**Battery-electric multirotor spraying drone**

**Who needs it and why**
- Contractors who spray small, steep or wet fields that tractors can't enter.
- They fly their own machines daily and pay for every repair.

**What it must do**
- Carry 8.5 kg of water-based spray liquid.
- Fly 7.5 minutes per charge at a mean of 4.8 kW, from a 44.4 V battery that suits existing chargers.
- Give at least 1.5 times its full weight in thrust.
- Spray 2 l/min for light work and 4 l/min for heavy work, with outer nozzles at least 0.8 m apart.
- Carry a survey camera that looks from straight down to 30° above level and 90° to each side, and stays level while the body rolls 30°.

**Size and mass**
- Stand on a 2 × 2 m pad with its rotors turning.
- Weigh at most 25 kg with battery and empty tanks, so that two people can lift it.
- Keep all spray gear 50 mm clear of the ground, for stubble.

**Conditions**
- Outdoors, in spray mist and wash water: IP54.
- Hard landings at 3 g with full tanks.

**Service**
- Battery changed without tools.
- A broken arm changed in the field with hand tools, without opening the body.
- Fits the contractors' spares: pressure hose 8 mm outside, G1/8 fittings, M5 spray tips.

**Volume, cost and maker**
- 500 a year.
- Production cost around €5,000, battery included.
- The maker is a small builder of farm equipment. Assembly is by hand, and its moulding shop can't fill walls thicker than 4.5 mm.

## Design

**What the machine has to lift**

The liquid is 8.5 kg. I budget 23.5 kg for the dry machine, but the pieces add up to an estimated 27 kg, so I size everything for 35.5 kg at take-off. That is 348 N, or 87 N a rotor with four rotors. A 3 g landing puts 1,045 N on the legs.

**Four rotors or six**

Six 600 mm rotors fit the 2 m pad with 100 mm between discs. Their 1.70 m² of disc beats the 1.45 m² of four 680 mm rotors. But two more arms with motors and controllers add about 3.3 kg. Hover power grows with weight to the power 1.5, so six would take about 6% more, and cost more. I choose four. The price is that the machine can't stay up if a motor stops. The flight controller then cuts the other three at once, since they would drive it sideways, and always keeps it farther from paths, houses and the crew than it can travel; such edges stay unsprayed. From 3 m at 5 m/s the fall takes √(2 × 3 / 9.81) = 0.78 s and carries it 3.9 m. The delay of the cut, a slope and the slide on the ground add to that, so the distance has to be found by drop trials.

The rear rotors stand 1,100 mm apart and the front ones 1,000 mm. With blades out the machine is 1,780 mm wide and 1,620 mm long.

**Torque, current and minutes**

Each rotor is driven directly. In hover with full tanks it needs about 2.7 N m at 4,100 rpm, from a motor rated at 3 N m. That is 1.16 kW at the shaft, or about 5.4 kW from the battery for all four at 86% efficiency. At 5,500 rpm I expect 153 N a rotor for 4.7 N m, within the 5 N m peak. Total thrust is then 612 N, 1.76 times the full weight.

Full thrust draws 4 × 4.7 × 576 / 0.86 / 44.4 = 284 A. Each speed controller takes 80 A, and four 85 A terminals a pole carry 340 A. The battery gives 300 A at peak, only 16 A to spare, which sagging voltage would use up. The thrust that the brief needs takes 284 × (1.5 / 1.76)^1.5 = 223 A, so the speed controllers must cap the current; that cap is still to be set. The 16 Ah pack holds 710 Wh. Using 85% of it at a mean of 4.8 kW gives 7.5 minutes.

**Holding a folding blade**

A 75 g blade with its centre about 137 mm from the shaft pulls with 3.4 kN at full speed. Its 6 mm pin is seated in both hub and cap, so the shear is 3,400 / (2 × 28.3) = 60 MPa. A steel sleeve clamped between hub and cap takes the flapping moment off the pin's thread. The blade's eye is 12 mm thick, which the moulding shop can't fill, so I buy blades in balanced pairs.

**Arms that draw off**

Folding arms would pack smaller, but every hinge adds cost and play. Instead each 56 × 1.5 mm arm tube slides 70 mm into a slit hexagonal collar. A hollow 12 mm dowel pins it, and an M8 bolt through the dowel clamps the collar. With bolt and dowel out, the arm draws off and its leads part at plugs in the collar. The bolt lies outside the shell, but it also holds the leg, so the machine must be propped up first. A stand that holds it steady without that leg has to be worked out: it must bear on the frame, between tanks, pumps and leads.

Full thrust at 360 mm from the dowel gives 55 N m. On the tube's net section through the dowel holes (2,450 mm³) that is 22 MPa. The holes' edges see up to three times as much, so the laminate's fatigue strength has to be found before release.

The cost aim settles the material. Arms, legs, skids and frame plates are laminate, bought as tube and sheet, which needs no moulds. The collars are cut from one aluminium extrusion for the same reason.

**Two tanks beside the body**

One 8.5 litre tank would need roughly 240 × 200 × 180 mm under the belly, where pumps, height radar and camera hang. Two tanks of about 4.3 litres at the sides leave that space free. If they drain unevenly by one litre, the roll moment is 1 × 9.81 × 0.207 = 2 N m, which the rotors trim easily.

Each tank hangs by its neck from a 16 × 10 mm aluminium beam. A full tank of 5 kg at 3 g, 107 mm outside the beam's screws, gives 15.7 N m, or 59 MPa. The tanks are rotationally moulded in HDPE, which suits a closed hollow shape at 1,000 a year.

**Spray rate without changing tips**

There are two booms with 15 nozzles each at 67 mm pitch, so the outer nozzles are 938 mm apart. Two rear nozzles lie over the skids and are blanked, and their neighbours' tips point down past the skids. That leaves 28 tips of 0.16 l/min at 3 bar.

The front boom alone gives 2 l/min at 2.1 bar, and both give 4 l/min at 2.4 bar. Valves choose the booms and pump speed sets the rate. Between 1.5 and 3.2 bar this leaves a gap from about 2.5 to 3.2 l/min. Each tank has its own bought 5 l/min pump, flow meter, valve and a relief valve set to 3.5 bar.

**Keeping the tips off the stubble**

The front boom hangs 106 mm from its feed tube, which lies 150 mm above the ground. Nozzle and tip reach 86 mm further. Hung straight down, the tips would be below ground. Sloped 27° below level, they clear it by 60 mm.

**Legs**

The legs are 30 × 1.5 mm tubes, splayed by 19° to skids 807 mm apart. With 261 N on each, 110 mm outside the socket's mouth, the bending stress is 261 × 110 / 912 = 31 MPa. A landing on two legs doubles it, so this needs a drop test.

**A camera that needs little torque**

Three hollow 0.3 N m motors turn the camera directly. A cup behind it carries the camera block and four trim discs, against the weight of lens and rangefinder. A balance error of 1 mm on 0.6 kg costs only 0.006 N m. Rubber dampers carry the whole unit. The leads to camera and rangefinder enter along the hollow tilt axis, and hang in loops behind it.

Looking sideways, the tilt axis must also take the body's roll. It therefore turns from 120° down to 60° up, since with 90° and 30° a 30° roll would put one end out of reach. The yoke is 36 mm wide, because one of 44 mm would meet the rangefinder at 117°. The axes cross 150 mm above the ground. At 171 mm the rangefinder, raised and fully rolled, would strike the sensor bar, which it clears by 3 mm with the dampers at rest. Their give in flight has to be measured, and the bar raised if it is more. Looking down in a full roll it reaches to 22 mm above the ground, so the gimbal controller levels the camera before each landing.

**Making 500 a year**

- Nozzle saddles number 15,000 a year, 14,000 of them alike, so they are die-cast, then reamed, tapped and plated.
- Shells are moulded in ASA, with 2 and 2.7 mm walls and draft.
- Motor pods are glass-filled nylon. Their neck is 28 − 23.6 = 4.4 mm thick, within the shop's 4.5 mm; the spots where keel and wall merge are still to be measured. A 2 mm keel inside takes the lift into the arm.
- Motor housings, hubs and caps are turned, at 2,000 each. Stators and magnet rings are bought.
- Brackets are laser cut and bent, which needs no tool of their own.

**Keeping water out**

A lip and a foam tape seal the shells. Rubber boots close the front arms' openings and foam bands the rear ones. The battery leads hang in drip loops, the belly has drain valves, and the bay breathes through membranes in the grille.

**Assembly and repair**

The power board, collars and standoffs go on the lower plate, and the upper plate closes the frame. Then come battery well, arms, lower shell, pumps, tank beam, sensors and gimbal. The roof follows, then tanks, legs, booms, blades and battery. The battery lifts straight out after two thumb screws. Four pinch bolts, two a boom, free both booms from the legs.

**Check against the brief**

The model that follows still lacks the stand, the lighter build and a clear view for the camera. These three, the safety distance, the current cap, the laminate's fatigue strength and the open points below hold up its release.

- Payload 8.5 kg: met only with both tanks filled almost to the brim, at about 8.6 litres in all. Shrinkage can take that margin, so the first tanks must be measured, and made deeper if they fall short.
- 7.5 minutes at 4.8 kW mean and 44.4 V: estimated at 7.5 minutes with 15% left in the pack; to be tested. Existing chargers: not shown; the buyer must tell us their plug and charging voltage.
- Thrust 1.5 times weight: 1.76 estimated; to be tested.
- 2 and 4 l/min: met at the tips' rated flow. Nozzle width 0.8 m: met, 938 mm.
- Camera angles: the axes reach 90° down, 30° up and 90° each side, also while the body rolls 30°, but a clear view is missed. The front boom's feed tube crosses the level picture, and a front leg stands in each side picture. Looking 30° up to the side that a 30° roll lowers, the camera also has a front arm in its picture. Can the buyer survey with the front boom off, a leg in each side picture and an arm in that one? Cable drag is to be tested.
- Pad 2 × 2 m: met, 1,780 × 1,620 mm.
- Dry mass 25 kg: missed, at an estimated 27 kg. A single 5 l/min pump set on both tanks covers heavy work and saves about 0.6 kg, if they drain evenly; the other 1.4 kg must come out of frame, booms and shells.
- Ground clearance 50 mm: met, 60 mm.
- IP54 and 3 g landing: to be tested.
- Battery without tools: met, with two thumb screws. Arm change in the field: the body stays shut, but the need is missed as long as there is no stand.
- Hose, fittings and tips: met, with 8 mm push-in ports, G1/8 and M5 threads.
- Production cost €5,000: not costed; pieces, tools and assembly hours have to be added up before release. Four rotors, laminate tube, extruded collars and die-cast saddles serve it.

One more risk remains. As the tanks empty, hover speed falls from 4,100 to about 3,600 rpm, and an arm's bending frequency may lie in the rotors' speed range. Blades must therefore be replaced in balanced pairs, and the arms need a vibration test.

design.py (build123d, millimetres) builds the pieces and their assembly, and ends with product, the parts list, where each made piece names the folder of its shop programs. Its other words: bodies: what moves as one, the first standing still; joins: how the copies of a body hold; joints: a tree, each at 0 in the pose drawn; cables: drawn only; order: each copy with the way it comes from, and how far; show: about six seconds of the product at work; yearly: how many are made in a year; spec: the ratings, loads, sizes and flows of such a product; drives: what moves each axis; tools: tool points with their payload; balances: it walks, flies, swims or balances. Part 1 of 6:

FILE: design.py
"""Four-rotor agricultural spraying drone. z is up, the nose points to -y."""

import functools
import math

from build123d import *


# ---------------------------------------------------------------- layout
ARM_Z = 430  # the arms' axes above the floor; the heights of body and arms count from here
FRONT_REACH, REAR_REACH, FRONT_ANGLE, REAR_ANGLE = 686, 723, -43.2, 40.5  # from the middle to the right-hand rotors
ARM_NAMES = ["front right", "front left", "rear right", "rear left"]
ARM_ANGLES = [FRONT_ANGLE, 180 - FRONT_ANGLE, REAR_ANGLE, 180 - REAR_ANGLE]
ARM_REACHES = [FRONT_REACH, FRONT_REACH, REAR_REACH, REAR_REACH]
ROTOR_HANDS = [-1, 1, 1, -1]  # 1 turns anticlockwise, seen from above
ROTOR_ANGLES = [41, -41, -39, 39]
SIDES = (1, -1)
CLEAR = {3: 3.4, 4: 4.5, 5: 5.5, 6: 6.6, 8: 9}  # clearance holes
PITCH = {3: 0.5, 4: 0.7, 5: 0.8, 6: 1, 8: 1.25}
G18_D, G18_PITCH = 9.73, 0.907  # pipe thread G1/8, ISO 228
BOND, TUBE_BOND = 0.1, 0.2  # play on the diameter of a bonded seat, and of one that slides far along a boom
TIGHT, SLIDING = 0.01, 0.02  # on the diameter of a bearing's seat: interference of a fixed ring, play of a floating one
FOAM_T, FOAM_GAP = 3, 2  # a foam seal, and the gap that it is squeezed into
DRAFT = 1

# ---------------------------------------------------------------- centre frame
COLLAR_AF, COLLAR_START, COLLAR_CORE, COLLAR_SEAT, COLLAR_NOSE = 64, 176, 55, 70, 7
COLLAR_GAP = 334  # from a collar's end to its rotor
FRONT_COLLAR_L, REAR_COLLAR_L = (reach - COLLAR_GAP - COLLAR_START for reach in (FRONT_REACH, REAR_REACH))
COLLAR_SCREWS = [(x, y) for x in (12, 52) for y in (-16, 16)]
COLLAR_RELIEF, COLLAR_LAND = 61, 3  # the lightening bore from the inner end, and the stop that it leaves for the tube
COLLAR_BOLT, COLLAR_OUTLET = 26, 54  # back from the collar's end: cross bolt, cable outlet
ARM_PLAY, SLIT_W, SLIT_L, SLIT_SAW = 0.1, 1.5, 44, 50  # the collar is slit at both sides, and its cross bolt clamps the arm, which draws out when bolt and dowel are pulled
DOWEL_D, DOWEL_HEAD, DOWEL_BORE = 12, 2.5, 8.5  # a hollow dowel pins the arm
DOWEL_PILOT, DOWEL_SEAT = 4, 4.2  # its end pilots the leg's seat, and bottoms there before the tube is crushed
DOWEL_END = -COLLAR_AF - DOWEL_PILOT
DOWEL_OUTSIDE = [(DOWEL_D / 2 - 0.5, DOWEL_END), (DOWEL_D / 2 - 0.02, DOWEL_END + 0.5), (DOWEL_D / 2 - 0.02, 0), (7.5, 0), (7.5, DOWEL_HEAD - 0.3), (7.2, DOWEL_HEAD)]
BUSH_HOLE = 12  # takes a rubber cable bush
FRONT_WINDOW, REAR_WINDOW = (38, 56, 34, 10), (36, 56, 36, 10)  # a collar's lightening window: middle, length, height, corner
COLLAR_SEAM, COLLAR_LIP = (16, 1.1, 63.2), 4  # the rear collars' seam: back from the end, width, diameter; the round lip at each mouth
PLATE_T, PLATE_Z = 3, COLLAR_AF / 2
PLATE_TOP = PLATE_Z + PLATE_T
PLATE_HALF = [(66, -178, 8), (88, -158, 12), (136, -158, 12), (159, -181, 6), (191, -147, 6), (172, -120, 12), (172, 108, 12), (198, 139, 6), (167, 175, 6), (128, 171, 12), (80, 298, 16)]
LOWER_WINDOWS = [(0, 203, 84, 160), (0, -115, 76, 84), (137, 0, 46, 170), (-137, 0, 46, 170), (0, 0, 84, 96), (0, 88, 150, 44), (76, 205, 32, 66), (-76, 205, 32, 66), (74, -80, 26, 44), (-74, -80, 26, 44), (78, 18, 22, 60), (-78, 18, 22, 60)]  # x, y, width, length
SOCKET_Y, TERMINAL_Y = 126, 50
WELL_WINDOW, LEAD_WINDOW, TERMINAL_WINDOW = (0, 217, 84, 130), (0, SOCKET_Y, 72, 18), (0, TERMINAL_Y + 6.5, 122, 36)  # a straight driver reaches the battery terminals through the last
UPPER_WINDOWS = [WELL_WINDOW, LEAD_WINDOW, TERMINAL_WINDOW, (0, 8, 56, 44), (0, -140, 76, 48), (138, 36, 44, 102), (-138, 36, 44, 102), (0, 92, 130, 22), (76, 205, 32, 66), (-76, 205, 32, 66),
                 (68, -72, 26, 56), (-68, -72, 26, 56), (142, -62, 28, 38), (-142, -62, 28, 38), (0, -58, 56, 28)]
WINDOW_R = 8
pair = lambda *points: [(side * x, y) for x, y in points for side in SIDES]
TANK_Y, BEAM_POST_X, BEAM_SPAN = -50, 100, 36
NOSE_POSTS, BEAM_POSTS, TRAY_POSTS = pair((55, -165), (55, -120)), pair(*[(BEAM_POST_X, TANK_Y + side * BEAM_SPAN / 2) for side in SIDES]), pair((100, 0), (55, 280))
WELL_SCREWS = pair((55, 156), (55, 280))
BELLY_POSTS = NOSE_POSTS + TRAY_POSTS
STANDOFFS = BELLY_POSTS + WELL_SCREWS[:2]
STANDOFF_AF, STANDOFF_THREAD, POST_STUD = 8, 11, 10
POST_PILOT = 6.5  # passes through the belly, so that the screws clamp metal on metal
BEAM_POST_D, BEAM_STANDOFF_AF, BEAM_THREAD = 12, 10, 14  # the tanks hang on steel screws that pass through these posts into the standoffs

# ---------------------------------------------------------------- shells
SHELL_WALL, ROOF_WALL, SHELL_WIDEST_Y, BELLY_Z = 2, 2.7, 110, -65
# level lines: z, nose y, tail y, half width, fullness ahead, fullness behind
RIM_ROW = (0, -246, 372, 213, 3.3, 3.2)
ROOF_ROWS = [RIM_ROW, (22, -240, 369, 211, 3.3, 3.2), (44, -231, 364, 208, 3.2, 3.2), (63, -214, 356, 204, 3, 3.25), (79, -193, 346, 199, 2.8, 3.3), (92, -165, 332, 192, 2.6, 3.3), (101, -130, 312, 184, 2.5, 3.3),
             (105, -92, 297, 179, 2.5, 3.3), (110, -50, 279, 171, 2.6, 3.2), (116, -8, 260, 158, 2.8, 3.1), (121, 28, 242, 142, 3, 3), (125, 55, 220, 118, 3, 3), (128, 74, 196, 88, 3, 3), (129, 90, 170, 55, 3, 3)]
BELLY_ROWS = [RIM_ROW, (-15, -242, 369, 211, 3.3, 3.2), (-30, -236, 364, 208, 3.3, 3.2), (-43, -227, 357, 202, 3.3, 3.2), (-54, -214, 346, 193, 3.3, 3.2), (-62, -199, 332, 181, 3.3, 3.2), (BELLY_Z, -183, 316, 166, 3.3, 3.2)]
NOSE_Y, NOSE_LEAN, CHIN_LEAN = -233, 20, 12  # the flattened nose
HUMP_H, HUMP_Y, HUMP_W, HUMP_FLANK = 15, (-130, 35), (46, 74), 28  # the raised spine: height, from and to, half widths there
COWL_ROOT = (140, [(72, 0), (40, 76), (-44, 74), (-56, 0)])  # front arm cowls: along the arm, arch across it
COWL_END = (254, [(71, 0), (24, 53), (-32, 59), (-51, 0)])
COWL_MOUTH = [(60, 0), (19, 43), (-25, 48), (-42, 0)]
COWL_LIP, COWL_LEAN = 3, 0.05
BOOT_R, BOOT_WALL, BOOT_STRETCH, BOOT_SQUEEZE = (246, 252, 272), 2, 1, 0.3
RECESS_W, RECESS_Y, RECESS_R, RECESS_LEDGE, DECK_Z = 240, (28, 336), (12, 44), 7, 76
LEDGE_Z, DECK_DRAINS, DRAIN_SPOUT = DECK_Z + FOAM_GAP, pair((96, 292)), (7.6, 14, 4)  # the recess is sealed, and drains through two spouts: diameter, length, bore
SHELL_EARS, EAR_D = pair((104, 130), (104, 262)), 16
SHELL_BOSSES = [(side * x, y, z) for x, y, z in ((96, -182, 44), (184, 30, 64)) for side in SIDES]  # where a pillar of the belly meets a boss of the roof
SEAM_GAP, SEAM_TAPE, SEAM_TAPE_T = 1, (0.2, 2.2), 1.5  # the roof presses a foam tape on the belly's rim: from and to, in from the edge
SEAM_LIP, SEAM_LIP_H, SEAM_REBATE = (2.4, 3.5), 3, 2.2  # and behind the tape a lip stands up into the roof
REAR_SEAL_X, REAR_WAY = (198, 214), FOAM_GAP  # a foam band seals each rear collar in its way through the shells
GROMMETS, GROMMET_HOLE = [(112, -132), (-112, -132), (0, 165), (48, -90), (-48, -90), *DECK_DRAINS], 14  # each is filled with silicone round its leads
BELLY_DRAINS, BELLY_HOLE = pair((130, 110)), POST_PILOT + 1  # each has a duckbill valve
GRILLE_Z, GRILLE_W, GRILLE_H, GRILLE_T, GRILLE_LAP = 30, 206, 43, 2, 3
GRILLE_SLOT_X, GRILLE_SLOT_Y, GRILLE_SLOT = (50, 76), (-11.4, -3.8, 3.8, 11.4), (23, 4.4)
BUTTONS, BUTTON_D = [(x, -5) for x in (-19, 0, 19)], 9
LAMPS = [(x, 9) for x in (-22, -7, 7, 22)]
MEMBRANE_X, MEMBRANE_T, PANEL_SEAL = 36.5, 0.3, (56, 28, 1)  # behind the grille a membrane shuts the slots, and a rubber sheet grips buttons and lamps
PANEL_W, PANEL_H, PANEL_R, PANEL_BACK, PANEL_SCREWS, PANEL_PLUG, BOARD_T = 76, 30, 2, 7, pair((33, 0)), (0, 11), 1.6

# ---------------------------------------------------------------- battery, aerials, electronics
WELL_T, BATTERY_Y, BATTERY_VOLTS = 2, 206, 44.4
BATTERY_W, BATTERY_L, BATTERY_R, BATTERY_Z, BATTERY_TOP = 144, 204, 20, PLATE_TOP + WELL_T, 272
BATTERY_CAP, BATTERY_CAP_H, BATTERY_RIB, BATTERY_RIBS = 5, 44, 7.7, 13
BATTERY_LUGS, LUG_T, BATTERY_GRIP = pair((93, BATTERY_Y)), 6, (90, 20, 14)  # a finger grip in each side: length, height, depth
COAMING_H, COAMING_W, BATTERY_FLANGE = 8, 4, 7  # the pack's flange shuts the well on a foam seal
FLANGE_Z = DECK_Z + COAMING_H + FOAM_GAP
SOCKET_SCREWS, SOCKET_SIZE, SOCKET_RIM = pair((43, SOCKET_Y)), (96, 24, 16), (2, 4)  # a rim keeps water on the well's floor from the socket: width, height
MASTS, MAST_D, MAST_WALL = pair((101, 47)), 13, 1.5
MAST_FOOT_H, MAST_SEAT, MAST_STUD = 151, 138, 12
MAST_FOOT_D, MAST_SCREW_Z = 20, 100
MAST_SHOULDER = PLATE_TOP - DECK_Z  # the foot passes through the deck and stands on the upper plate
MAST_FOOT_END = MAST_SHOULDER - PLATE_T - 8
MAST_WAIST_D, MAST_WAIST_Z = 16, (MAST_SHOULDER + 4, -5)  # lightens it under the deck
MAST_FOOT_OUTSIDE = [(5.2, MAST_FOOT_END), (6, MAST_FOOT_END + 0.8), (6, MAST_SHOULDER), (MAST_FOOT_D / 2, MAST_SHOULDER), (MAST_FOOT_D / 2, 113), (8.5, 115), (8.5, 150), (7.5, MAST_FOOT_H)]
ANTENNAS = [(110, 374, 12, 46), (100, 367, 11, 22)]  # right, left: diameter, underside, height of base, height of radome
ANTENNA_WALL, ANTENNA_NECK_D, ANTENNA_NECK_H = 2.2, 18, 16
WHIP_AT, WHIP_L = (0, 323), 580
POWER_W, POWER_L, POWER_T, POWER_R, POWER_Z, POWER_HOLES = 124, 120, 2.8, 4, -22, pair((50, -52), (56, 36))
MOTOR_PLUGS, SMALL_PLUGS = pair((50, -18), (50, 18)), [(x, 7.5 - POWER_L / 2) for x in (-26, 0, 26)]
POWER_TERMINALS, TERMINAL_W, TERMINAL_H = pair(*[(9 + 13.5 * k, TERMINAL_Y) for k in range(4)]), 10, 6.5  # four of 85 A a pole
TERMINAL_PINS, PIN_HOLE = [(4.435 * i, 4.435 * j) for i in (-1, 0, 1) for j in (-1, 0, 1)], 1.85  # the footprint of a REDCUBE 74650195
RING_LUG_T, RING_LUG_L, RING_LUG_BARREL = 1.1, 16, 6.7  # DIN 46234 5-10
TERMINAL_TOP = POWER_Z + POWER_T + TERMINAL_H
HOOD_SIZE, HOOD_Y, HOOD_WALL, HOOD_DRAFT, PIN_PAD = (114, 28, 16), TERMINAL_Y + 6.5, 1.5, 3, (114, 14, 2)  # a hood, set in silicone, covers the terminals and parts the poles, and a pad covers their pins
CONTROLLER_AT, CONTROLLER_SIZE, PAD_T = (0, -58), (84, 52, 22), 4
COMPUTER_SIZE, COMPUTER_FLANGE = (92, 66, 30), 3
BOXES = {"RTK receiver": (142, -62, 40, 70), "Radio": (-142, -62, 40, 70), "Power unit": (-62, 2, 36, 48), "CAN hub": (62, 2, 36, 48)}  # x, y, width, length
BOX_H = 16
BOX_SCREWS = [(x, y + side * (length / 2 - 8)) for x, y, width, length in BOXES.values() for side in SIDES]

# ---------------------------------------------------------------- arm, pod, motor: x outward from the rotor's axis
ARM_D, ARM_WALL = 56, 1.5
POD_R, POD_TOP, POD_BOTTOM, POD_DECK, POD_WALL, POD_TAIL, POD_BLEND = 70, 16, -27, 3, 2.7, 92, 35
NECK_END, SPIGOT_L, SPIGOT_WALL = 130, 40, 2.4
ARM_L = COLLAR_GAP + COLLAR_SEAT - NECK_END
RIVET_X, RIVET_HOLE, RIVET_GRIP = -NECK_END - SPIGOT_L / 2, 4.1, 4.2  # a blind rivet backs the bond
polar = lambda radius, angles: [(radius * math.cos(math.radians(a)), radius * math.sin(math.radians(a))) for a in angles]
MOTOR_SCREWS = polar(25, range(45, 360, 90))  # motor face: 4 x M4 on a 50 circle
CAN_ANGLES, CAN_SCREW_R, FLOOR_T = (0, 120, 240), 58, 1
CAN_SCREWS = polar(CAN_SCREW_R, CAN_ANGLES)
KEEL_R, KEEL_T, KEEL_SPLAY, KEEL_DRAFT = 31, 2, 2, 0.5  # a keel runs from both walls of the neck round the motor's seat, and takes the rotor's lift into the arm
KEEL_KNEE_X, KEEL_SLOPE = -60, 11  # it reaches down to the floor at the neck, and rises from here outward
KEEL_CORNER = 20  # leaves room for a driver at the outer motor screws
POD_RIB_T, POD_RIB_H = 2.2, 12  # from the keel through each boss to the wall
PHASE_AT, PHASE_HOLE, PHASE_D = (-41, 0), 14, 5  # three leads of 6 mm2 in a rubber bush
LIMITER_D = 7  # a metal sleeve in the deck takes the load of each motor screw
CAN_T, CAN_RIM = 0.6, 64
DRAIN_D, CAN_DRAIN_Z = 3, -33  # drains face the body
CAN_INSIDE = [(0, -119), (25.5, -119, 7), (28.5, -23, 4), (49, -14, 4), (51, 0, 2), (CAN_RIM, 0)]  # down from the pod's underside
MOTOR_R, BASE_TOP, BASE_FLOOR, BASE_WEB, BASE_PAD_R, BASE_WALL = 54, 35.5, 7, 2, 30, 1.5
BEARING, BEARING_Z = (12, 24, 6, 15.8), (13.8, 43)  # 6901, with the wide play C3 for its tight seats: bore, outside, width, inner ring
TUBE_FOOT, BEARING_SPRING = 13.2, (23.6, 19.6)  # the lower outer ring floats on a wave spring, which preloads both bearings through the inner spacer
TUBE_R, TUBE_STEP_R, TUBE_TOP, TUBE_LIP_R = 15, 17, 51, 10.5
BASE_WINDOW_R, BASE_SPOKE_W, BASE_SPOKE_ANGLE = (32, 50.5), 6, 30  # cooling air passes the bell, the stator's slots, these windows and the gap over the pod
RETAINER_D, RETAINER_BORE, RETAINER_T = 61, 20, 2  # under the pod's deck: it keeps the bearings in and spreads the screws' load
BELL_Z, BELL_T, BELL_SEAT_R, BELL_SEAT_Z = (36, 62), 3.5, 52.5, 49
BELL_SPOKES, BELL_SPOKE_W, BELL_WINDOW_R, BELL_CORNER = 6, 7, (22, 49), 4
STATOR_R, STATOR_STACK, STATOR_SLOTS, STATOR_SLOT_R = 48, 12, 24, (30, 46)
CLIP_GROOVE = (11.5, 1.1)  # DIN 471 12 x 1
CLIP_Z = BEARING_Z[0] - CLIP_GROOVE[1]
SHAFT_UNDER_BELL = BELL_Z[1] - BELL_T
SHAFT_OUTSIDE = [(5.5, 9.7), (6, 10.2), (6, 49), (7.5, 49), (7.5, 53), (14.5, 53), (15, 53.5), (15, SHAFT_UNDER_BELL), (5.98, SHAFT_UNDER_BELL), (5.98, 65.5), (5.5, 66)]
SHAFT_BORE = 7
HUB_R, HUB_TOP, HUB_SCREWS, HUB_SINK = 19, 74, polar(11, range(45, 360, 90)), 4.5
PIVOT_X, PIVOT_D, PIVOT_L, PIVOT_SINK = 14, 6, 20, 2  # the pin's shoulder is seated in hub and cap, which share the blade's pull of 3.4 kN
PIVOT_SEAT = PIVOT_SINK + 0.5  # the shoulder stops short of its seat's floor, so the pin's head clamps cap and sleeve on the hub
EYE_R, EYE_T, EYE_WASHER = 13.5, 12, 1.6
EYE_BORE, BLADE_WASHER = 10, (15, 10.2)  # the blade turns on a sleeve round its pin; both its washers: outside, bore
BLADE_Z = HUB_TOP + EYE_WASHER + EYE_T / 2
SPRING_GAP = 0.6  # the working height of the wave spring on each blade
CAP_R, CAP_Z, CAP_TOP = 22.5, BLADE_Z + EYE_T / 2 + SPRING_GAP, 96.5
COVER_OUTSIDE = [(20, 0), (20, 1), (8, 2.8)]
# blade stations: x from the pivot, chord, thickness, pitch angle, rise
BLADE_ROWS = [(4, 22, 11.6, 0, 0), (20, 25, 10.4, 2, 0), (37, 31, 8.6, 12, 0), (56, 45, 7.2, 18, 0.5), (78, 58, 6.2, 18.5, 1.2), (104, 65, 5.4, 17, 2), (140, 62, 4.5, 14.5, 3.4),
              (185, 56, 3.8, 11.5, 5), (230, 49, 3, 9.5, 6.8), (272, 41, 2.4, 8.2, 8.4), (298, 33, 2, 7.6, 9.4), (316, 25, 1.7, 7.2, 10), (326, 13, 1.4, 7, 10.4)]
BLADE_EDGE, BLADE_ROOT_EDGE, BLADE_CAMBER, BLADE_FOLD = 0.9, 3.9, 0.035, 112  # the root is solid, for the pull and against twist

# ---------------------------------------------------------------- landing gear
LEG_D, LEG_WALL, LEG_TILT = 30, 1.5, 19
SKID_D, SKID_WALL, SKID_Z, SKID_END_Y, SKID_END_SLEEVE, SKID_END_GRIP = 45, 1, 28, 351, 30, 0.6
STRAP_T, STRAP_W, STRAP_SINK = 12, 28, 18
REAR_LEG_TOP = (*polar(REAR_REACH - COLLAR_GAP - COLLAR_BOLT, [REAR_ANGLE])[0], ARM_Z - PLATE_Z)
FRONT_LEG_Z = ARM_Z - PLATE_Z - STRAP_T
leg_x = lambda z: REAR_LEG_TOP[0] + (REAR_LEG_TOP[2] - z) * math.tan(math.radians(LEG_TILT))
FRONT_LEG_TOP = (leg_x(FRONT_LEG_Z), leg_x(FRONT_LEG_Z) * math.tan(math.radians(FRONT_ANGLE)), FRONT_LEG_Z)
STRAP_PITCH = round(math.hypot(*FRONT_LEG_TOP[:2]) - (FRONT_REACH - COLLAR_GAP - COLLAR_BOLT), 1)
SOCKET_FLOOR, SOCKET_L = 22, 54
SOCKET_OUTSIDE = [(16.5, -SOCKET_L), (17, -53.5), (17, -32), (20, -31), (20, -19), (19, -18), (13, -17), (13, 6)]
FRONT_LEG_L, REAR_LEG_L = (math.floor((top[2] - SKID_Z) / math.cos(math.radians(LEG_TILT)) - SOCKET_FLOOR - SKID_D / 2 - 0.5) for top in (FRONT_LEG_TOP, REAR_LEG_TOP))
STRUT_D, STRUT_WALL, FRONT_STRUT_Z, REAR_STRUT_Z = 16, 2, 150, 112
PINCH_Z, PINCH_HALF, SLIT_ROOT = 40, 11.6, 28  # a bolt through each strut keeps it in, and draws the slit branch tight on it
# tees: run's bore, run's length, branch's bore, branch's reach, wall
SKID_TEE, STRUT_TEE, BOOM_TEE = (SKID_D, 52, LEG_D, 54, 2.6), (LEG_D, 40, STRUT_D, 52, 3.2), (20, 22, STRUT_D, 36, 2.6)
TEE_CLAMP_Z, TEE_CLAMP_HALF, TEE_SLIT = -16.2, 5, 1.6  # a boom tee is slit, and a screw clamps it on the boom

# ---------------------------------------------------------------- booms: x along them, z along the nozzles
BOOM_D, BOOM_WALL, FEED_WALL, BOOM_L, BOOM_SLOPE = 20, 1, 1.5, 968, 27  # the feed tubes are thicker for the struts' welds
FEED_Y, HANGER_L, REAR_BOOM_Y = -546, 106, 334
NOZZLES, NOZZLE_PITCH, PORT_D, HANGER_PORT_D = 15, 67, 5, 6.5
PLUG_L, PLUG_GROOVE_Z, PLUG_SCREW_Z, PLUG_ROOM = 13, -10.5, -3, 6  # an end plug has an O-ring and a cross screw, for which its tube stands out of the last sleeve
RING_CORD, RING_GROOVE = 1.5, (1.2, 2)  # the booms' O-rings; their grooves: depth from the face that they seal on, width
PLUG_GROOVE_DEPTH = 1.1  # a plug's groove is shallower, since its ring seals on the tube's raw bore
RING_LEAD, RING_LEAD_ANGLE = 1, 20  # the chamfer on a tube's end or mouth that passes an O-ring, ISO 3601-2
SLEEVE_RING_X = 9  # a sleeve through which liquid enters a tube has one on each side of its port
NOZZLE_X = [NOZZLE_PITCH * (k - NOZZLES // 2) for k in range(NOZZLES)]
HANGER_X, END_X, BLANK_X = 105, NOZZLE_X[-1], NOZZLE_X[-2]  # the two rear nozzles over the skids are blanked
ANGLED_X, TIP_BEND = (NOZZLE_X[-3], END_X), 60  # the tips of their neighbours point down, past the skids
FRONT_CLAMP_X, REAR_CLAMP_X, STAY_X = 368, 301, 444
RAIL_D, RAIL_WALL, RAIL_BACK, RAIL_ANGLE = 18, 1, 33, 36
RAIL_AT = (RAIL_BACK * math.sin(math.radians(RAIL_ANGLE)), -RAIL_BACK * math.cos(math.radians(RAIL_ANGLE)))
STAY_L = math.hypot(RAIL_AT[0], HANGER_L + RAIL_AT[1])
CLAMP_W, STAY_W, STAY_COLLAR_L = 20, 10, 12
STAY_COLLAR_OUTSIDE = [(12, 0), (12, STAY_COLLAR_L - 4), (14.5, STAY_COLLAR_L - 3), (14.5, STAY_COLLAR_L - 0.5), (14, STAY_COLLAR_L)]
SADDLE_D, SADDLE_L, SADDLE_BOSS_D, SADDLE_H, SADDLE_DRAFT = 26, 26, 18, 19, 2
SADDLE_LEAD, NOZZLE_TUBE_L = 0.6, 2 * (END_X + SADDLE_L / 2 + PLUG_ROOM)
PORT_SEAL_D, PORT_SEAL_SQUEEZE = 8.6, 0.45  # a nozzle clamps its saddle to the tube, and presses a rubber seal round the port
INLET_D = 13.5  # an end saddle's inlet takes the whole spigot of its hanger
NOZZLE_THREAD, NOZZLE_AF, NOZZLE_BORE, NOZZLE_L, RING_SEAT = 10, 16, 4.2, 57, (14, 1.15)  # an end saddle's ring seat takes an O-ring 10 x 1.5
NOZZLE_STUD, NOZZLE_PILOT, PILOT_HOLE, THREAD_RELIEF = 7.5, 10.5, 3, (10.8, 2.7)  # the pilot stands in the tube's port
NOZZLE_OUTSIDE = [(2.1, -NOZZLE_PILOT), (2.4, 0.3 - NOZZLE_PILOT), (2.4, -NOZZLE_STUD), (4.3, -NOZZLE_STUD), (5, 0.7 - NOZZLE_STUD), (5, 0), (8, 0), (9.3, 0.7), (9.3, 4), (3.7, 12), (3.7, NOZZLE_L - 0.3), (3.4, NOZZLE_L)]
TIP_THREAD, TIP_STUD, TIP_TAPPED, TIP_L, ORIFICE = 5, 6, 8, 10, 0.5
BLOCK_W, INLET_BLOCK_W, BLOCK_SEAT, SEAT_HALF, BLOCK_WALL, SPIGOT_D = 30, 27, 30, 8.5, 3, 8
FEED_TEE_L, STEM_D, STEM_L, STEM_THREAD, BLEED_D, BLEED_H = 32, 14, 40, 13, 12, 19
BONDED_SEAL, BLOCK_PAD_W = (11, 6.7, 1), 13  # under each bleed and drain screw, whose tip stands in the tube's wall and sets its sleeve
FEED_TEE_HALF = [(13, 9.5), (14.5, 10.5), (14.5, 12.5), (12.5, 13.5), (12.5, 15.5), (12, FEED_TEE_L / 2)]
FEED_TEE_OUTSIDE = [(r, -z) for r, z in FEED_TEE_HALF[::-1]] + FEED_TEE_HALF
STEM_MOUTH = (8.5, 2)  # clears the end of the nipple's thread: diameter, depth
NIPPLE_AF, NIPPLE_BORE, NIPPLE_SEAT = 11, 5, HANGER_L - BLOCK_SEAT
NIPPLE_OUTSIDE = [(3.3, STEM_L - 12), (4, STEM_L - 11.3), (4, STEM_L), (5.5, STEM_L), (6.4, STEM_L + 0.6), (6.4, STEM_L + 13), (5, STEM_L + 15), (5, NIPPLE_SEAT),
                  (4, NIPPLE_SEAT), (4, NIPPLE_SEAT + 11.3), (3.3, NIPPLE_SEAT + 12)]
COUPLING_X, COUPLING_SEAT, PORT_SLOPE = 66, 14, 26
COUPLING_RING_Z, COUPLING_SCREW_Z = 8, 13  # an O-ring and a set screw on each tube
COUPLING_OUTSIDE = [(14, -19), (18, -15.5), (18, 15.5), (14, 19)]
FEED_FROM, FEED_TO = COUPLING_X + 19 - COUPLING_SEAT, END_X + FEED_TEE_L / 2 + PLUG_ROOM
CENTRE_TUBE_L = 2 * (COUPLING_X - 19 + COUPLING_SEAT)
FRONT_STRUT_L = round(FRONT_LEG_TOP[1] - FEED_Y - LEG_D / 2 - 0.5 - 6)
REAR_STRUT_L = math.floor(REAR_BOOM_Y - REAR_LEG_TOP[1] - LEG_D / 2 - BOOM_D / 2 - 0.4)

# ---------------------------------------------------------------- tanks and pumps
TANK_X, TANK_TOP = 207, 247
TANK_W, TANK_H, TANK_R, TANK_WALL = 126, 179, 22, 3
TANK_L, FILLER_Y, FILLER_D, FILLER_H = 240, 68, 38, 20
TANK_SHOULDER, SHOULDER_SLOPE = 9, 25  # the roof rises to the neck as a cone
NECK_D, NECK_H, NECK_PITCH, LIQUID_Z = 44, 20, 2, -62
NUT_AF, NUT_Z, NUT_LOCK_Z, RISER_FLANGE = 54, (4, 31.5), 27.5, 4  # the nut draws the neck hard against the riser's flange, and a set screw locks it
NECK_BORE = NECK_D - 2 * TANK_WALL
PILOT_D, PILOT_Z, PILOT_BORE = NECK_BORE - 0.2, 2, 30  # the riser's pilot fills the neck, backs its thread and takes the tank's rocking
NECK_RING, NECK_GROOVE = (34, 2.5), (7, 3)  # an O-ring on the pilot seals: bore, cord; its groove: height, width
KEY_D, KEY_L, KEY_R, KEY_NOTCH = 4, 8, 20.6, 4.2  # two pins stand in notches of the neck, so that the tank can't swivel
BEAM_W, BEAM_T, BEAM_EAR, BEAM_PAD = 16, 10, 14, 26
RISER_BOLTS, RISER_THREAD = [(0, side * 6.5) for side in SIDES], 11.5
RISER_R, BARB_Z, RISER_TOP, KEY_Z = 17, 13, ARM_Z + BELLY_Z - BEAM_T - TANK_TOP, NECK_H - KEY_NOTCH / 2
RISER_OUTSIDE = [(PILOT_D / 2 - 0.8, PILOT_Z), (PILOT_D / 2, PILOT_Z + 2), (PILOT_D / 2, NECK_H), (20.7, NECK_H), (20.7, NECK_H + RISER_FLANGE), (RISER_R, NECK_H + RISER_FLANGE), (RISER_R, 55),
                 (12.5, 58), (12.5, RISER_TOP - 0.5), (12, RISER_TOP)]
RISER_PORT_Z, RISER_GROOVE, RISER_THREADED = 43, (51.5, 1.5, 32), 9  # groove: height, width, diameter
RISER_PORTS = (0, 90, 180)  # the one at the back takes the return from the relief valve
DIP_D, DIP_BORE, DIP_L, DIP_TOP = 11.5, 7.5, 160, BARB_Z - 8  # a soft hose, so that the tank comes off sideways once it is clear of its nut
TRAY_T, TRAY_GAP = 2, 5
TRAY_Z = BELLY_Z - TRAY_GAP - TRAY_T
TRAY_HALF = [(110, -12, 8), (110, 12, 8), (84, 30, 10), (84, 100, 10), (68, 120, 10), (68, 292, 10)]
TRAY_WINDOWS = [(0, 40, 24, 84), (48, 38, 40, 64), (-48, 38, 40, 64), (0, 165, 22, 22), (0, 112, 30, 34), (0, 238, 64, 82)]
PUMP_X, PUMP_Y, METER_Y, VALVE_Y, HUB_Y, RADAR_Y = 48, 34, 140, 238, 165, 108
RADAR_DROP, RADAR_HOLES = 60, pair((25, -12), (25, 12))  # the radar hangs below the pumps, midway between gimbal and rear boom
RADAR_POSTS = [(x, RADAR_Y + y) for x, y in RADAR_HOLES]
PUMP_SCREWS = [(side * PUMP_X + x, PUMP_Y + y) for side in SIDES for x in (-28, 28) for y in (-38, 48)]
TRAY_SCREWS = pair((PUMP_X, METER_Y - 10), (PUMP_X, METER_Y + 10), (PUMP_X, VALVE_Y - 10), (PUMP_X, VALVE_Y + 10)) + [(0, HUB_Y - 22), (0, HUB_Y + 22)] + RADAR_POSTS

# ---------------------------------------------------------------- sensor bars and gimbal
BRACKET_T, BRACKET_BEND, BRACKET_W, BRACKET_REAR, BRACKET_TAB, BRACKET_RELIEF = 3, 4, 134, -108, 22, 5
STEREO_AT, STEREO_W, STEREO_H, STEREO_DEPTH, STEREO_EYES = (-251, 398), 172, 58, 34, pair((54, -1))
STEREO_BOSSES, STEREO_MOUNT = pair((77, 20), (74, -18)), pair((28, 0))
EYE_HOLE, LENS_D = 38, 34
BEZEL_OUTSIDE = [(18.5, -5), (18.95, -4.5), (18.95, 0), (22, 0), (22, 1.5), (20.5, 3)]
BAR_AT, BAR_W, BAR_END_H, BAR_ARCH, BAR_KEEL, BAR_DEPTH, BAR_EYES = (-264, 308), 194, 43, 30, 35, 26, pair((64, 0))
BAR_BOSSES, BAR_MOUNT, BAR_EYE_D = [(0, 21), (0, -24), *pair((88, 0))], pair((56, 8), (56, -8)), 31
BAR_CABLE, STEREO_LAMP = (-38, 21), (0, -6)
CASE_WALL, BACK_T = 2, 2
GIMBAL_Y, GIMBAL_Z = -225, 150  # where the pan and roll axes cross, low enough for the raised rangefinder to pass under the sensor bar
TILT_AT = (-6, -16)  # from there to the middle of the camera's axis: the camera is balanced about both tilt and roll
DAMPERS, DAMPER_H = pair((38, -232), (38, -200)), 15
GIMBAL_MOTOR_D, GIMBAL_MOTOR_L, GIMBAL_MOTOR_BORE = 57, 22, 10
GIMBAL_SCREWS = polar(11, range(45, 360, 90))
LEAD_HOLE, TILT_LEAD_Z = 8, 22  # takes a small cable bush; the tilt motor's lead has such a hole above its axis
COVER_D, COVER_T = 82, 2
CAMERA_X, CAMERA_H, CAMERA_R, CAMERA_Y, CAMERA_WALL, CAMERA_PAD, CAMERA_DRAFT = (-62, 41), 84, 18, (-28, 34), 2, 1, 0.6
CAMERA_POSTS, CAMERA_MOUNT, RANGER_SCREWS = polar(28, range(45, 360, 90)), pair((12, 0)), [(-49, 9), (-49, -9)]
TAIL_L, TAIL_BORE, TAIL_WALL, TAIL_FLANGE = 28, 47, 1.2, 64  # the camera block reaches back into a cup, against the weight of lens and rangefinder
TRIM_D, TRIM_T, TRIMS = 48, 1, 4  # discs on the cup trim the balance
YOKE_T, YOKE_W, YOKE_HALF, YOKE_BACK, YOKE_DISC = 3, 36, CAMERA_X[1] + CAMERA_PAD + GIMBAL_MOTOR_L + COVER_T, 74, 74  # narrow enough for the rangefinder at 120 degrees down
PAN_T, PAN_W, PAN_BEND = 4, 44, 6
PAN_WINDOW, PAN_SLOT = (0, 42, 20, 42), (0, 82, 20, 28)  # lighten its top (x, y) and its back (x, z)
PAN_BACK = TILT_AT[1] + YOKE_BACK + YOKE_T + GIMBAL_MOTOR_L + COVER_T
PAN_TOP = ARM_Z + BELLY_Z - BRACKET_T - DAMPER_H - BACK_T - GIMBAL_MOTOR_L - GIMBAL_Z
GIMBAL_BOARD_SCREWS = [(0, 62), (0, 102)]
TILT_CAP_D, TILT_CAP_H, TILT_CAP_RIBS = 76, 20, 30
BARREL_L, BARREL_LENS = 41, 66
BARREL_OUTSIDE = [(35.5, 0), (36, 0.5), (41, 22), (44, 25), (44, 39), (42.5, BARREL_L)]
LENS_RING_Z, LENS_RING_R = 32, 41
BARREL_BORE = [(23.5, 0), (23.5, 6), (35, 6), (39, 23), (39, LENS_RING_Z), (LENS_RING_R, LENS_RING_Z), (LENS_RING_R, BARREL_L)]
LENS_RING_OUTSIDE = [(LENS_RING_R - 0.5, 0), (LENS_RING_R - BOND / 2, 0.5), (LENS_RING_R - BOND / 2, 8.5)]
LENS_RING_BORE = [(31, 0), (31, 1.5), ((BARREL_LENS + BOND) / 2, 1.5), ((BARREL_LENS + BOND) / 2, 5), (38, 8.5)]
IDLER_BEARING, IDLER_HOLE = (10, 19, 5, 12.9), 32  # 6800
IDLER_OUTSIDE = [(15.5, -5), (15.95, -4.5), (15.95, 0), (20, 0), (20, 1.5), (19.5, 2)]
AXLE_PILOT, AXLE_FLANGE, AXLE_BORE_R, AXLE_SCREWS = 12, 5.5, LEAD_HOLE / 2, polar(11.5, (60, 180, 300))
AXLE_OUTSIDE = [(4.5, -9), (5, -8.5), (5, -1.5), (5.6, -1.5), (5.9, -1.2), (5.9, YOKE_T), (15, YOKE_T), (15, AXLE_FLANGE - 0.4), (14.6, AXLE_FLANGE), (7.5, AXLE_FLANGE), (7.5, 8.3), (6.8, 9)]

UP, DOWN = (Align.CENTER, Align.CENTER, Align.MIN), (Align.CENTER, Align.CENTER, Align.MAX)
CUT = Mode.SUBTRACT
tan = lambda degrees: math.tan(math.radians(degrees))


# ================================================================ sketches and plain bodies
def outline(points):
    """A face through (x, y) corners; a third number rounds that corner."""
    face = Face(Wire.make_polygon([p[:2] for p in points]))
    for x, y, radius in (p for p in points if len(p) > 2):
        face = face.fillet_2d(radius, [face.vertices().sort_by_distance((x, y, 0))[0]])
    return face if face.normal_at().Z > 0 else -face


def mirrored(half):
    return half + [(-p[0], *p[1:]) for p in reversed(half)]


def half_section(outside, bore=0):
    """The section of a round piece: its outside as (r, z) from below, and its bore as a radius or likewise."""
    inside = bore if isinstance(bore, list) else [(bore, outside[0][1]), (bore, outside[-1][1])]
    return Plane.XZ * outline(outside + inside[::-1])


def drafted(face, z0, z1, angle=DRAFT):
    """The face at z0, narrowing on its way to z1."""
    with BuildPart() as body:
        extrude(Pos(0, 0, z0) * (face if z1 > z0 else -face), abs(z1 - z0), taper=angle)
    return body.part


def rounded(width, length, radius, x=0, y=0):
    return outline([(x + i * width / 2, y + j * length / 2, radius) for i, j in ((1, -1), (1, 1), (-1, 1), (-1, -1))])


def along_x(x=0, y=0, z=0):
    return Location((x, y, z), (0, 90, 0))


def along_y(x=0, y=0, z=0):
    return Location((x, y, z), (-90, 0, 0))


def make_turned(outside, bore=0):
    with BuildPart() as piece:
        revolve(half_section(outside, bore), Axis.Z)
    return piece.part


def make_tube(d, wall, length, holes=(), across=()):
    """A tube along x from 0, with holes (x, diameter, sides) in its top (1) or bottom (-1), and across it along y."""
    with BuildPart() as tube:
        with BuildSketch(Plane.YZ):
            Circle(d / 2)
            Circle(d / 2 - wall, mode=CUT)
        extrude(amount=length)
        for turn, group in ((0, holes), (-90, across)):
            for x, hole, sides in group:
                with Locations(*[Rot(turn, 0, 0) * Pos(x, 0, side * d / 2) for side in sides]):
                    Cylinder(hole / 2, d, mode=CUT)
    return tube.part


def make_flat(face, thickness):
    with BuildPart() as flat:
        extrude(face, thickness, dir=(0, 0, 1))
    return flat.part


def pierced(face, holes=(), windows=()):
    """The face with round holes (points, diameter) and rounded windows (x, y, width, length)."""
    with BuildSketch() as sketch:
        add(face)
        for points, d in holes:
            with Locations(*points):
                Circle(d / 2, mode=CUT)
        for x, y, width, length in windows:
            add(rounded(width, length, WINDOW_R, x, y), mode=CUT)
    return sketch.sketch.face()


# ================================================================ centre frame
COLLAR_PLATE_HOLES = [tuple(Vector(COLLAR_START + x, y).rotate(Axis.Z, angle))[:2] for angle in ARM_ANGLES for x, y in COLLAR_SCREWS]
LOWER_HOLES = [(COLLAR_PLATE_HOLES + STANDOFFS, CLEAR[4]), (POWER_HOLES, CLEAR[3]), (BEAM_POSTS, CLEAR[5])]
UPPER_HOLES = [(COLLAR_PLATE_HOLES + STANDOFFS + BEAM_POSTS + SOCKET_SCREWS, CLEAR[4]), (BOX_SCREWS, CLEAR[3]), (MASTS, MAST_STUD + 0.5)]


def make_lower_plate():
    return make_flat(pierced(outline(mirrored(PLATE_HALF)), LOWER_HOLES, LOWER_WINDOWS), PLATE_T)


def make_upper_plate():
    return make_flat(pierced(outline(mirrored(PLATE_HALF)), UPPER_HOLES, UPPER_WINDOWS), PLATE_T)


def collar_nose(length):
    r = COLLAR_AF / 2
    return [(r + 6, length - COLLAR_LIP - COLLAR_NOSE), (r - 0.5, length - COLLAR_LIP), (r - 0.5, length - 0.8), (r - 1.3, length)]


def collar_bore(length):
    seat, land = (ARM_D + ARM_PLAY) / 2, length - COLLAR_SEAT - COLLAR_LAND
    return [(COLLAR_RELIEF / 2, 0), (COLLAR_RELIEF / 2, land - 3), (COLLAR_CORE / 2, land), (COLLAR_CORE / 2, length - COLLAR_SEAT), (seat, length - COLLAR_SEAT), (seat, length - 0.8), (seat + 0.8, length)]


SLIT_Y = ARM_D / 2 - 1 + SLIT_SAW / 2  # from the axis to the middle of the slitting saw


def make_collar(length, window):
    with BuildPart() as collar:
        with BuildSketch(Plane.YZ):
            RegularPolygon(COLLAR_AF / 2, 6, major_radius=False)
        extrude(amount=length)
        section = [(COLLAR_AF / 2 + 6, 0), *collar_nose(length), *collar_bore(length)[::-1]]
        revolve(outline([(x, r) for r, x in section]), Axis.X, mode=Mode.INTERSECT)
        with Locations(*COLLAR_SCREWS):
            Cylinder(2, 2 * COLLAR_AF, mode=CUT)
        with Locations((length - COLLAR_BOLT, 0)):
            Cylinder(DOWEL_D / 2, 2 * COLLAR_AF, mode=CUT)
        with Locations((length - COLLAR_OUTLET, 0)):
            Cylinder(BUSH_HOLE / 2, COLLAR_AF, align=DOWN, mode=CUT)
        middle, long, high, corner = window
        extrude(Plane.XZ * rounded(long, high, corner, middle), COLLAR_AF, both=True, mode=CUT)
        with BuildSketch():
            with Locations(*[(length, side * SLIT_Y) for side in SIDES]):
                SlotCenterToCenter(2 * SLIT_L, SLIT_SAW)
        extrude(amount=SLIT_W / 2, both=True, mode=CUT)
    return collar.part


def make_front_collar():
    return make_collar(FRONT_COLLAR_L, FRONT_WINDOW)


def make_rear_collar():
    back, width, d = COLLAR_SEAM
    with BuildPart() as collar:
        add(make_collar(REAR_COLLAR_L, REAR_WINDOW))
        with BuildSketch(Plane.YZ.offset(REAR_COLLAR_L - back)):
            Circle(COLLAR_AF)
            Circle(d / 2, mode=CUT)
        extrude(amount=width, mode=CUT)
    return collar.part


def make_arm_dowel():
    return make_turned(DOWEL_OUTSIDE, DOWEL_BORE / 2)


def make_hex_post(af, length, d, thread, stud=0):
    """A hexagon post, tapped at its foot, and at its head tapped too or ending in a stud."""
    with BuildPart() as post:
        with BuildSketch():
            RegularPolygon(af / 2, 6, major_radius=False)
        extrude(amount=length)
        Cylinder(d / 2, thread, align=UP, mode=CUT)
        with Locations((0, 0, length)):
            if stud:
                Cylinder(d / 2, stud, align=UP)
            else:
                Cylinder(d / 2, thread, align=DOWN, mode=CUT)
    return post.part


POST_L = -PLATE_TOP - BELLY_Z


def make_standoff():
    return make_hex_post(STANDOFF_AF, COLLAR_AF, 4, STANDOFF_THREAD)


def make_beam_standoff():
    with BuildPart() as post:
        add(make_hex_post(BEAM_STANDOFF_AF, COLLAR_AF, 4, STANDOFF_THREAD))
        Cylinder(2.5, BEAM_THREAD, align=UP, mode=CUT)
    return post.part


def make_belly_post():
    with BuildPart() as post:
        add(make_hex_post(STANDOFF_AF, POST_L, 4, STANDOFF_THREAD, POST_STUD))
        revolve(half_section([(STANDOFF_AF, 0), (STANDOFF_AF, SHELL_WALL)], POST_PILOT / 2), Axis.Z, mode=CUT)
    return post.part


# ================================================================ shells
def ease(t):
    t = min(max(t, 0), 1)
    return t * t * (3 - 2 * t)


def level_line(z, nose, tail, half, full_ahead, full_behind, count=26):
    """Points round the shell, from the tail and closer at the nose; the nose is flattened and the spine raised."""
    points = []
    for k in range(-count, count):
        turn = math.pi * k / count
        turn -= 0.4 * math.sin(turn)
        s, c = math.sin(turn), math.cos(turn)
        n, reach = (full_ahead, SHELL_WIDEST_Y - nose) if c > 0 else (full_behind, tail - SHELL_WIDEST_Y)
        out = (abs(s) ** n + abs(c) ** n) ** (-1 / n)
        x, y = half * out * s, SHELL_WIDEST_Y - reach * out * c
        flat = NOSE_Y + abs(z) * tan(NOSE_LEAN if z > 0 else CHIN_LEAN)
        y = max(y, flat) + max(8 - abs(y - flat), 0) ** 2 / 32
        t = min(max((y - HUMP_Y[0]) / (HUMP_Y[1] - HUMP_Y[0]), 0), 1)
        flank = 1 - ease((abs(x) - HUMP_W[0] - (HUMP_W[1] - HUMP_W[0]) * t) / HUMP_FLANK)
        points.append(Vector(x, y, z + (HUMP_H * t**0.7 * flank * (1 - ease((y - HUMP_Y[1]) / 50)) if z > 0 else 0)))
    return points


def faired(rows):
    """The rows, with one more on the smooth curve midway between each two."""
    ends = [[3 * a - 3 * b + c for a, b, c in zip(*three)] for three in (rows[:3], rows[:-4:-1])]
    wide = [ends[0], *rows, ends[1]]
    middles = [[(9 * (b + c) - a - d) / 16 for a, b, c, d in zip(*wide[k:k + 4])] for k in range(len(rows) - 1)]
    return [row for both in zip(rows, middles) for row in both] + rows[-1:]


@functools.cache
def hull(up, wall=0):
    """The roof (1) or the belly (-1) as one loft; with a wall, the room inside it."""
    rows = faired(ROOF_ROWS if up > 0 else BELLY_ROWS)
    rows = faired(rows[:3]) + rows[3:]
    net, wires = [level_line(*row) for row in rows], []
    for i, ring in enumerate(net):
        before, after = net[max(i - 1, 0)], net[min(i + 1, len(net) - 1)]
        points = [p - (ring[(k + 1) % len(ring)] - ring[k - 1]).cross(after[k] - before[k]).normalized() * up * wall for k, p in enumerate(ring)]
        if i in (0, len(net) - 1):
            points = [Vector(p.X, p.Y, rows[i][0] - up * wall * bool(i)) for p in points]
        wires.append(Wire([Edge.make_spline(points, periodic=True, parameters=list(range(len(points) + 1)))]))
    return Solid.make_loft(wires)


def arch(reach, corners, side, up, inset=0, radius=14):
    """Half of a cowl's section across a front arm, leaning back for draft."""
    points = [(w - math.copysign(inset * (0.6 if z else 1.2), w), z - inset * bool(z)) for w, z in corners]
    face = Face(Wire.make_polygon([(reach - COWL_LEAN * z, -side * w, up * z) for w, z in points]))
    return face.fillet_2d(radius - inset, [v for v in face.vertices() if abs(v.Z) > 1]).rotate(Axis.Z, ARM_ANGLES[side < 0])


@functools.cache
def shell_body(up):
    with BuildPart() as body:
        add(hull(up))
        for side in SIDES:
            add(Solid.make_loft([arch(*section, side, up).outer_wire() for section in cowl_sections(up)]))
    return body.part


def cowl_sections(up):
    return (COWL_ROOT if up > 0 else (COWL_ROOT[0], [(w * (0.9 if z else 1), z * 0.7) for w, z in COWL_ROOT[1]])), COWL_END


@functools.cache
def shell_room(up):
    """The room in a shell and its front cowls."""
    ((root_reach, root), (end_reach, end)), wall = cowl_sections(up), ROOF_WALL if up > 0 else SHELL_WALL
    with BuildPart() as room:
        add(hull(up, wall))
        for side in SIDES:
            add(Solid.make_loft([arch(reach, corners, side, up, wall).outer_wire() for reach, corners in ((root_reach + 4, root), (end_reach - COWL_LIP, end))]))
    return room.part


def collar_hexagon(grow):
    return outline(polar((COLLAR_AF / 2 + grow) / math.cos(math.pi / 6), range(0, 360, 60)))

def rear_arm_ways():
    return [Solid.extrude(Plane.YZ.offset(COLLAR_START + 30) * collar_hexagon(REAR_WAY), (160, 0, 0)).rotate(Axis.Z, angle) for angle in ARM_ANGLES[2:]]


def cowl_plan(side, corners, z=0):
    """A level wire through corners (along a front arm, across it)."""
    return Wire.make_polygon([(reach, -side * w, z) for reach, w in corners]).rotate(Axis.Z, ARM_ANGLES[side < 0])


def rim_wires(inset, z, short):
    """The rim so far in from its edge: the hull's line, and each cowl's; a short cowl stops within its mouth."""
    ring = level_line(*RIM_ROW)
    points = [p - (ring[(k + 1) % len(ring)] - ring[k - 1]).cross(Vector(0, 0, 1)).normalized() * inset + (0, 0, z) for k, p in enumerate(ring)]
    (root_reach, root), (end_reach, end) = COWL_ROOT, COWL_END
    ahead = [COWL_MOUTH[0][0] - inset] * 2 if short else [root[0][0] - inset, end[0][0] - inset]
    corners = [(root_reach + inset, ahead[0]), (end_reach - inset, ahead[1]), (end_reach - inset, end[-1][0] + inset), (root_reach + inset, root[-1][0] + inset)]
    return [Wire([Edge.make_spline(points, periodic=True, parameters=list(range(len(points) + 1)))])] + [cowl_plan(side, corners, z) for side in SIDES]


def rim_body(inset, z0, z1, short=True):
    """All that lies inside the rim by inset at z0, narrowing on its way to z1."""
    with BuildPart() as body:
        add([Solid.make_loft(wires) for wires in zip(rim_wires(inset, z0, short), rim_wires(inset + abs(z1 - z0) * tan(DRAFT), z1, short))])
    return body.part


def cowl_mouths(up):
    return [Solid.make_loft([arch(reach, COWL_MOUTH, side, up, radius=8).outer_wire() for reach in (COWL_END[0] - 20, COWL_END[0])]) for side in SIDES]


def seam_breaks():
    """Where the front arms' boots and the rear arms' foam bands take over from lip and tape."""
    (ahead, _), *_, (behind, _) = COWL_MOUTH
    corner = (COLLAR_AF / 2 + REAR_WAY) / math.cos(math.pi / 6)
    front = [(COWL_END[0] - 24, behind), (COWL_END[0] - 24, ahead), (COWL_END[0] + 6, ahead), (COWL_END[0] + 6, behind)]
    rear = [(COLLAR_START + 30, -corner), (COLLAR_START + 30, corner), (COLLAR_START + 190, corner), (COLLAR_START + 190, -corner)]
    gap = lambda k, grow, z: Wire.make_polygon([(reach, -SIDES[k % 2] * (w + math.copysign(grow, w)), z) for reach, w in (front, rear)[k // 2]]).rotate(Axis.Z, ARM_ANGLES[k])
    return [Solid.make_loft([gap(k, 0, 0), gap(k, 0.2, 6)]) for k in range(4)]


def lip_block():
    """The lip, and all that lies within it."""
    with BuildPart() as block:
        add(rim_body(SEAM_LIP[0], 0, SEAM_LIP_H))
        add(seam_breaks(), mode=CUT)
    return block.part


@functools.cache
def seam_tapes():
    """Nose, left side, right side and tail."""
    with BuildPart() as tape:
        for inset, mode in zip(SEAM_TAPE, (Mode.ADD, CUT)):
            with BuildSketch():
                add([Face(wire) if Face(wire).normal_at().Z > 0 else -Face(wire) for wire in rim_wires(inset, 0, False)])
            extrude(amount=SEAM_TAPE_T, mode=mode)
        add(seam_breaks(), mode=CUT)
    return sorted(tape.part.solids(), key=lambda run: (round(run.center().Y), run.center().X))


def make_seam_tape(k):
    return seam_tapes()[k]


EAR_MIDDLES = [(x + math.copysign(EAR_D / 2, x), y) for x, y in SHELL_EARS]


def recess_outline(grow=0):
    half, (front, rear), (front_r, rear_r) = RECESS_W / 2 + grow, RECESS_Y, RECESS_R
    return outline(mirrored([(half, front - grow, front_r + grow), (half, rear + grow, rear_r + grow)]))


@functools.cache
def battery_recess():
    """The recess round battery and masts, and the window in its floor."""
    with BuildPart() as recess:
        add(drafted(recess_outline(1), LEDGE_Z + ROOF_WALL + 70, LEDGE_Z + ROOF_WALL))
        with BuildSketch(Plane.XY.offset(LEDGE_Z)):
            add(recess_outline(-RECESS_LEDGE))
            with Locations(*EAR_MIDDLES):
                SlotCenterToCenter(EAR_D, EAR_D, mode=CUT)
            with Locations(*SHELL_EARS):
                Circle(CLEAR[4] / 2)
        extrude(amount=ROOF_WALL)
    return recess.part


GRILLE_PLACE = Location((0, NOSE_Y + GRILLE_Z * tan(NOSE_LEAN) + 0.4, GRILLE_Z), (90 - NOSE_LEAN, 0, 0))


def grille_window(ahead=30):
    with BuildPart() as window:
        with BuildSketch(Plane.XZ.offset(-NOSE_Y - 40)):
            with Locations((0, GRILLE_Z - 0.4)):
                SlotOverall(GRILLE_W - 2 * GRILLE_LAP + 1, (GRILLE_H - 2 * GRILLE_LAP) * math.cos(math.radians(NOSE_LEAN)) + 2)
        extrude(amount=40 + ahead)
        extrude(GRILLE_PLACE * rounded(GRILLE_W + 0.6, GRILLE_H + 0.6, GRILLE_H / 2 + 0.2), ahead + 11, dir=(0, -1, 0))
    return window.part


@functools.cache
def upper_room():
    with BuildPart() as room:
        add([shell_room(1), *cowl_mouths(1), rim_body(SEAM_REBATE, 0, SEAM_LIP_H + 0.3)])
        add(drafted(recess_outline(1 + ROOF_WALL), LEDGE_Z + 72, LEDGE_Z), mode=CUT)
        with Locations(*SHELL_BOSSES):
            Cone(4, 4.7, 60, align=UP, mode=CUT)
            Cone(1.8, 1.5, 28, align=UP)  # for a tapping screw 4.2
    return room.part


def make_upper_shell():
    with BuildPart() as shell:
        add(shell_body(1))
        add(upper_room(), mode=CUT)
        add(battery_recess(), mode=CUT)
        add(rear_arm_ways(), mode=CUT)
        add(grille_window(), mode=CUT)
        split(bisect_by=Plane.XY.offset(SEAM_GAP), keep=Keep.TOP)
    return shell.part


def shell_pillars(foot, r=6.6, short=0):
    """The screw pillars from the height foot up; r: at their heads."""
    return [Solid.make_cone(r + (z - short - foot) * tan(DRAFT), r, z - short - foot, Plane((x, y, foot))) for x, y, z in SHELL_BOSSES]
